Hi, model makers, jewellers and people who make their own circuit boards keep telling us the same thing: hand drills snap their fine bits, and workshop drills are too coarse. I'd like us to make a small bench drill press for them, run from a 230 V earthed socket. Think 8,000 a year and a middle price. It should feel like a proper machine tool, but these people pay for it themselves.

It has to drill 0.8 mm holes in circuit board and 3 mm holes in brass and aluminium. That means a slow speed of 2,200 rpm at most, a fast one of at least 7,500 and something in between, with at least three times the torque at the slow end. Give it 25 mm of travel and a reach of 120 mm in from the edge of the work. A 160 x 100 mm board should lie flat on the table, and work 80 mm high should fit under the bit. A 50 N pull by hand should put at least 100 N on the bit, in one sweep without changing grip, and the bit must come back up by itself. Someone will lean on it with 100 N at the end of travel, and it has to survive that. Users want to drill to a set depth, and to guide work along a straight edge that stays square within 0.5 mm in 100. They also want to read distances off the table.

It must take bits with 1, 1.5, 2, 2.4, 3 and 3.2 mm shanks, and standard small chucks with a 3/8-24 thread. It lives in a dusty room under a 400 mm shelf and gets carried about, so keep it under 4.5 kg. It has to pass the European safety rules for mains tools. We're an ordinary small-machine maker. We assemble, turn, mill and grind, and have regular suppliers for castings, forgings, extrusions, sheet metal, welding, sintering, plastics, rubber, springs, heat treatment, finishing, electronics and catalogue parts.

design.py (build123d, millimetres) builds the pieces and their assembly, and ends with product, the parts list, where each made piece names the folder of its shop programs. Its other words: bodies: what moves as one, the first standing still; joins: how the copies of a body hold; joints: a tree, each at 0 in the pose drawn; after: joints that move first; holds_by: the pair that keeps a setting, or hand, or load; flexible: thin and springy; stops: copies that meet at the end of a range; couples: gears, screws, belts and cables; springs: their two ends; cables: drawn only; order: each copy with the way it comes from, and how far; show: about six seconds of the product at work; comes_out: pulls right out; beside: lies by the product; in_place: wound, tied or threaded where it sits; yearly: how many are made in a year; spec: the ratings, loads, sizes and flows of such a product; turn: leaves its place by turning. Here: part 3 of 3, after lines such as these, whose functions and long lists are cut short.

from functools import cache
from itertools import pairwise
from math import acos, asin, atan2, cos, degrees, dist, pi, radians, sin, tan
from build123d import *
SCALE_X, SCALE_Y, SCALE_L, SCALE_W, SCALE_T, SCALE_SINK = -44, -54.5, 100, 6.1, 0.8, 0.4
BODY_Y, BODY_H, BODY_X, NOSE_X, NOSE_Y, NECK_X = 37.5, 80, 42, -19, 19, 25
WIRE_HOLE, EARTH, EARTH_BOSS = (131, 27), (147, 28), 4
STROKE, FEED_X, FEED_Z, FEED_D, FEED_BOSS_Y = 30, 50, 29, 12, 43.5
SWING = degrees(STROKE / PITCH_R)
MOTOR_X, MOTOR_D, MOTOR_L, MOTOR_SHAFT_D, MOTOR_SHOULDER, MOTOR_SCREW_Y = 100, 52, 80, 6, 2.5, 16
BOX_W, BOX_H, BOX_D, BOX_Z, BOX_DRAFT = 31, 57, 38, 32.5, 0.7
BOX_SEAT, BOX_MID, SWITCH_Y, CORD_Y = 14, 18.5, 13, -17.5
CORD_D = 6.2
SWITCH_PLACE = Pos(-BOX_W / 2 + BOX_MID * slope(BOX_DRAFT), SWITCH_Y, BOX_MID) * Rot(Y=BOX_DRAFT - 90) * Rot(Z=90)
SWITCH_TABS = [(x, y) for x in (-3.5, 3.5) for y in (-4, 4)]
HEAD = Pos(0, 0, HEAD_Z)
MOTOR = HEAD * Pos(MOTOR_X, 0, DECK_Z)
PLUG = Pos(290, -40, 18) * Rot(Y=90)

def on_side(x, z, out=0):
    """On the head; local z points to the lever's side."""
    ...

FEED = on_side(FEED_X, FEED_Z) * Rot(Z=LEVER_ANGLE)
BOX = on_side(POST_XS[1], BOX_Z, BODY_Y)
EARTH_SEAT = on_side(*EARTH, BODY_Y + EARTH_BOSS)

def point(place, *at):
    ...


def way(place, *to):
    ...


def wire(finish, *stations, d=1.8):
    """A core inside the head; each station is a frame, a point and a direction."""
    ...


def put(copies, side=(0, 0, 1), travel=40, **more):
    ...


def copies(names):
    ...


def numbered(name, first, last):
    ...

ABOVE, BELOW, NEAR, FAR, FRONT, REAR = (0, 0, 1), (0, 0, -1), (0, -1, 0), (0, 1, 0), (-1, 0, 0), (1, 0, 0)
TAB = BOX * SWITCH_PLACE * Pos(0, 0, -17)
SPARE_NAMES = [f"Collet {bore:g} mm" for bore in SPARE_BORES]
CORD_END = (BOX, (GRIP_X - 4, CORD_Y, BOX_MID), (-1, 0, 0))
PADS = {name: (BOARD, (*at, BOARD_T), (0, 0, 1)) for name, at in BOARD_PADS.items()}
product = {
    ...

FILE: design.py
    "cables": [  # the cores are soldered to their tabs and sleeved; the sleeves are left off
        {"d": CORD_D, "finish": "black rubber", "through": [
            ["head", point(BOX, *CORD_END[1]), REAR], ["head", point(BOX, BOX_W / 2 + 22, CORD_Y, BOX_MID), REAR],
            ["stand", [221, -56, 88], [0.2, 0, -1]], ["stand", [250, -48, 12], [1, 0.3, -0.3]], ["stand", point(PLUG, 0, 0, 0), REAR]]},
        wire("brown plastic", CORD_END, (BOX, (3, -5, 15), (1, 2, 0)), (TAB, (*SWITCH_TABS[2], 0), (0, 0, 1))),
        wire("blue plastic", CORD_END, (BOX, (3, -5, 12.5), (1, 2, 0)), (TAB, (*SWITCH_TABS[3], 0), (0, 0, 1))),
        wire("green plastic", CORD_END, (BOX, (-7, -19, 25), (-1, -1, 0)), (BOX, (-10, -21, 12), (0, 0, -1)), (BOX, (-2, -17, 5), (1, 0, 0)),
             (EARTH_SEAT, (0, -9, 1.3), (0, 1, 0))),  # the longest core, so that it is pulled last
        wire("brown plastic", PADS["L"], (TAB, (*SWITCH_TABS[0], 0), (0, 0, 1))),
        wire("blue plastic", PADS["N"], (TAB, (*SWITCH_TABS[1], 0), (0, 0, 1))),
        *[wire(colour, PADS[pad], (on_side(*WIRE_HOLE, BODY_Y), (0, k, 3), (0, 0, -1)), (on_side(*WIRE_HOLE, BODY_Y), (0, k, -5), (0, 0, -1)),
               (HEAD, (WIRE_HOLE[0] - 2, 2 * k - 18, 5), BELOW), (MOTOR, (17, 8 * k, -MOTOR_L - 5), FRONT))
          for colour, pad, k in (("red plastic", "plus", 1), ("black plastic", "minus", -1))],
    ],
    "order": [
        put("Base"), put("Table scale", FRONT, 115), put("Column"), put("Column ring", ABOVE, 185), put("Ring screw", FAR), put("Slot nut", FRONT, 100), put("Fence"), put("Fence screw"),
        {"group": "spindle", "steps": [put("Spindle"), put("Spindle bearing outer ring, Spindle bearing inner ring", ABOVE, 150), put("Spindle clip-2", FRONT)]},
        {"group": "quill", "steps": [
            put("Quill"), put("@spindle", BELOW, 160), put("Wave washer", ABOVE, 70),
            put("Spindle bearing outer ring-2, Spindle bearing inner ring-2", ABOVE, 70), put("Spindle clip", FRONT)]},
        {"group": "sleeve", "steps": [put("Drive sleeve"), put("Sleeve bearing outer ring, Sleeve bearing inner ring"), put("Sleeve bearing outer ring-2, Sleeve bearing inner ring-2")]},
        {"group": "lever", "steps": [put("Feed shaft"), put("Hub", NEAR), put("Lever", way(FEED, 1, 0, 0)), put("Ball knob", way(FEED, 1, 0, 0))]},
        {"group": "sector", "steps": [put("Sector"), put("Spring post", FAR)]},
        {"group": "motor", "steps": [put("Motor, Motor shaft"), put("Motor plate"), put(numbered("Lock washer", 1, 2)), put("Motor screw, Motor screw-2"), put("Motor pulley"), put("Pulley screw", FRONT)]},
        {"group": "switch box", "steps": [
            put("Switch box"), put("Board", FAR), put("Board screw, Board screw-2", FAR), put("Bend sleeve", REAR), put("Cord clamp", FAR),
            put("Cord clamp screw, Cord clamp screw-2", FAR), put("Switch, Rocker", way(BOX * SWITCH_PLACE, 0, 0, 1)), put("Switch cap", way(BOX * SWITCH_PLACE, 0, 0, 1))]},
        {"group": "knob", "steps": [put("Knob insert"), put("Cover knob")]},
        {"group": "head", "steps": [
            put("Head"), put("@sleeve"), put("Retaining ring"), put("Spindle pulley"),  # pressed on against a drift through the quill's bore
            put("@quill", BELOW, 145), put("Guide screw", FRONT), put("Anchor pin", NEAR, 80),
            {"put": ["@sector"], "path": [[6, 0, 0], [0, 0, -70]]}, {"put": ["Return spring-1"], "path": [[2, 0, -2], [0, 0, -85]]},
            put("@lever", NEAR, 110), put("Sector pin", way(FEED, 0, 1, 0), 60), put("Shaft clip", way(FEED, -1, 0, 0)), put("Stop bar", FAR, 90), put("Bar nut", NEAR),
            put("Collar", BELOW, 50), put("Dog screw", FAR), put("Collar screw", FRONT), put("Lock nut-2", FAR), put("Buffer", FAR), put("Depth rod", BELOW, 80),
            put("Stop nut", ABOVE, 13), put("Stop nut-2", ABOVE, 8), put("Depth scale", FAR),
            put("@motor", ABOVE, 120), put(numbered("Lock washer", 3, 6)), put(numbered("Tension screw", 1, 4)),
            {"put": ["Belt-1"], "in_place": "wound"},  # it is endless, and is stretched on over the pulleys' flanges
            put("Cover stud"), put("Lock nut", ABOVE, 60),
            put("Grommet", NEAR), put("Earth washer", NEAR), put("Earth tag", NEAR), put("Earth washer-2", NEAR), put("Earth screw", NEAR),
            put("@switch box", NEAR), put("Box screw, Box screw-2", NEAR, 50), put("Lower cover", BELOW),
            put("Front cover screw, Front cover screw-2, Rear cover screw, Rear cover screw-2", BELOW), put("Head key", REAR), put("Clamp washer", FAR), put("Clamp lever", FAR, 60)]},
        put("@head", ABOVE, 180), put("Belt cover", ABOVE, 70), put("@knob"),
        put("Collet", BELOW, 20), put("Collet nut", BELOW, 20), put("Drill bit", BELOW, 20), put("Plug"), put(", ".join(SPARE_NAMES)),
    ],
    "beside": copies(", ".join(SPARE_NAMES)),
    "show": [{"move": {"fence clamp": 180, "head clamp": 180, "ring clamp": 180, "scale": -SCALE_X - 2}, "seconds": 0.6}, {"move": {"fence": -10, "height": -22}, "seconds": 1},
             {"move": {"fence clamp": 0, "head clamp": 0, "ring clamp": 0}, "seconds": 0.5}, {"move": {"switch": 15}, "seconds": 0.2},
             {"move": {"motor": 1400}, "seconds": 0.5, "steady": True},
             {"move": {"motor": 7000, "feed": SWING}, "seconds": 2, "steady": True}, {"move": {"motor": 10800, "feed": 0}, "seconds": 1.4, "steady": True}],
    "spec": {"volts": 230, "watts": 85, "grams": 3700,
             "work": [{"drive": "feed", "by": "hand", "out": "quill", "travel": STROKE, "newtons": 150}],
             "loads": [{"joint": "feed", "newtons": 100}]},
}
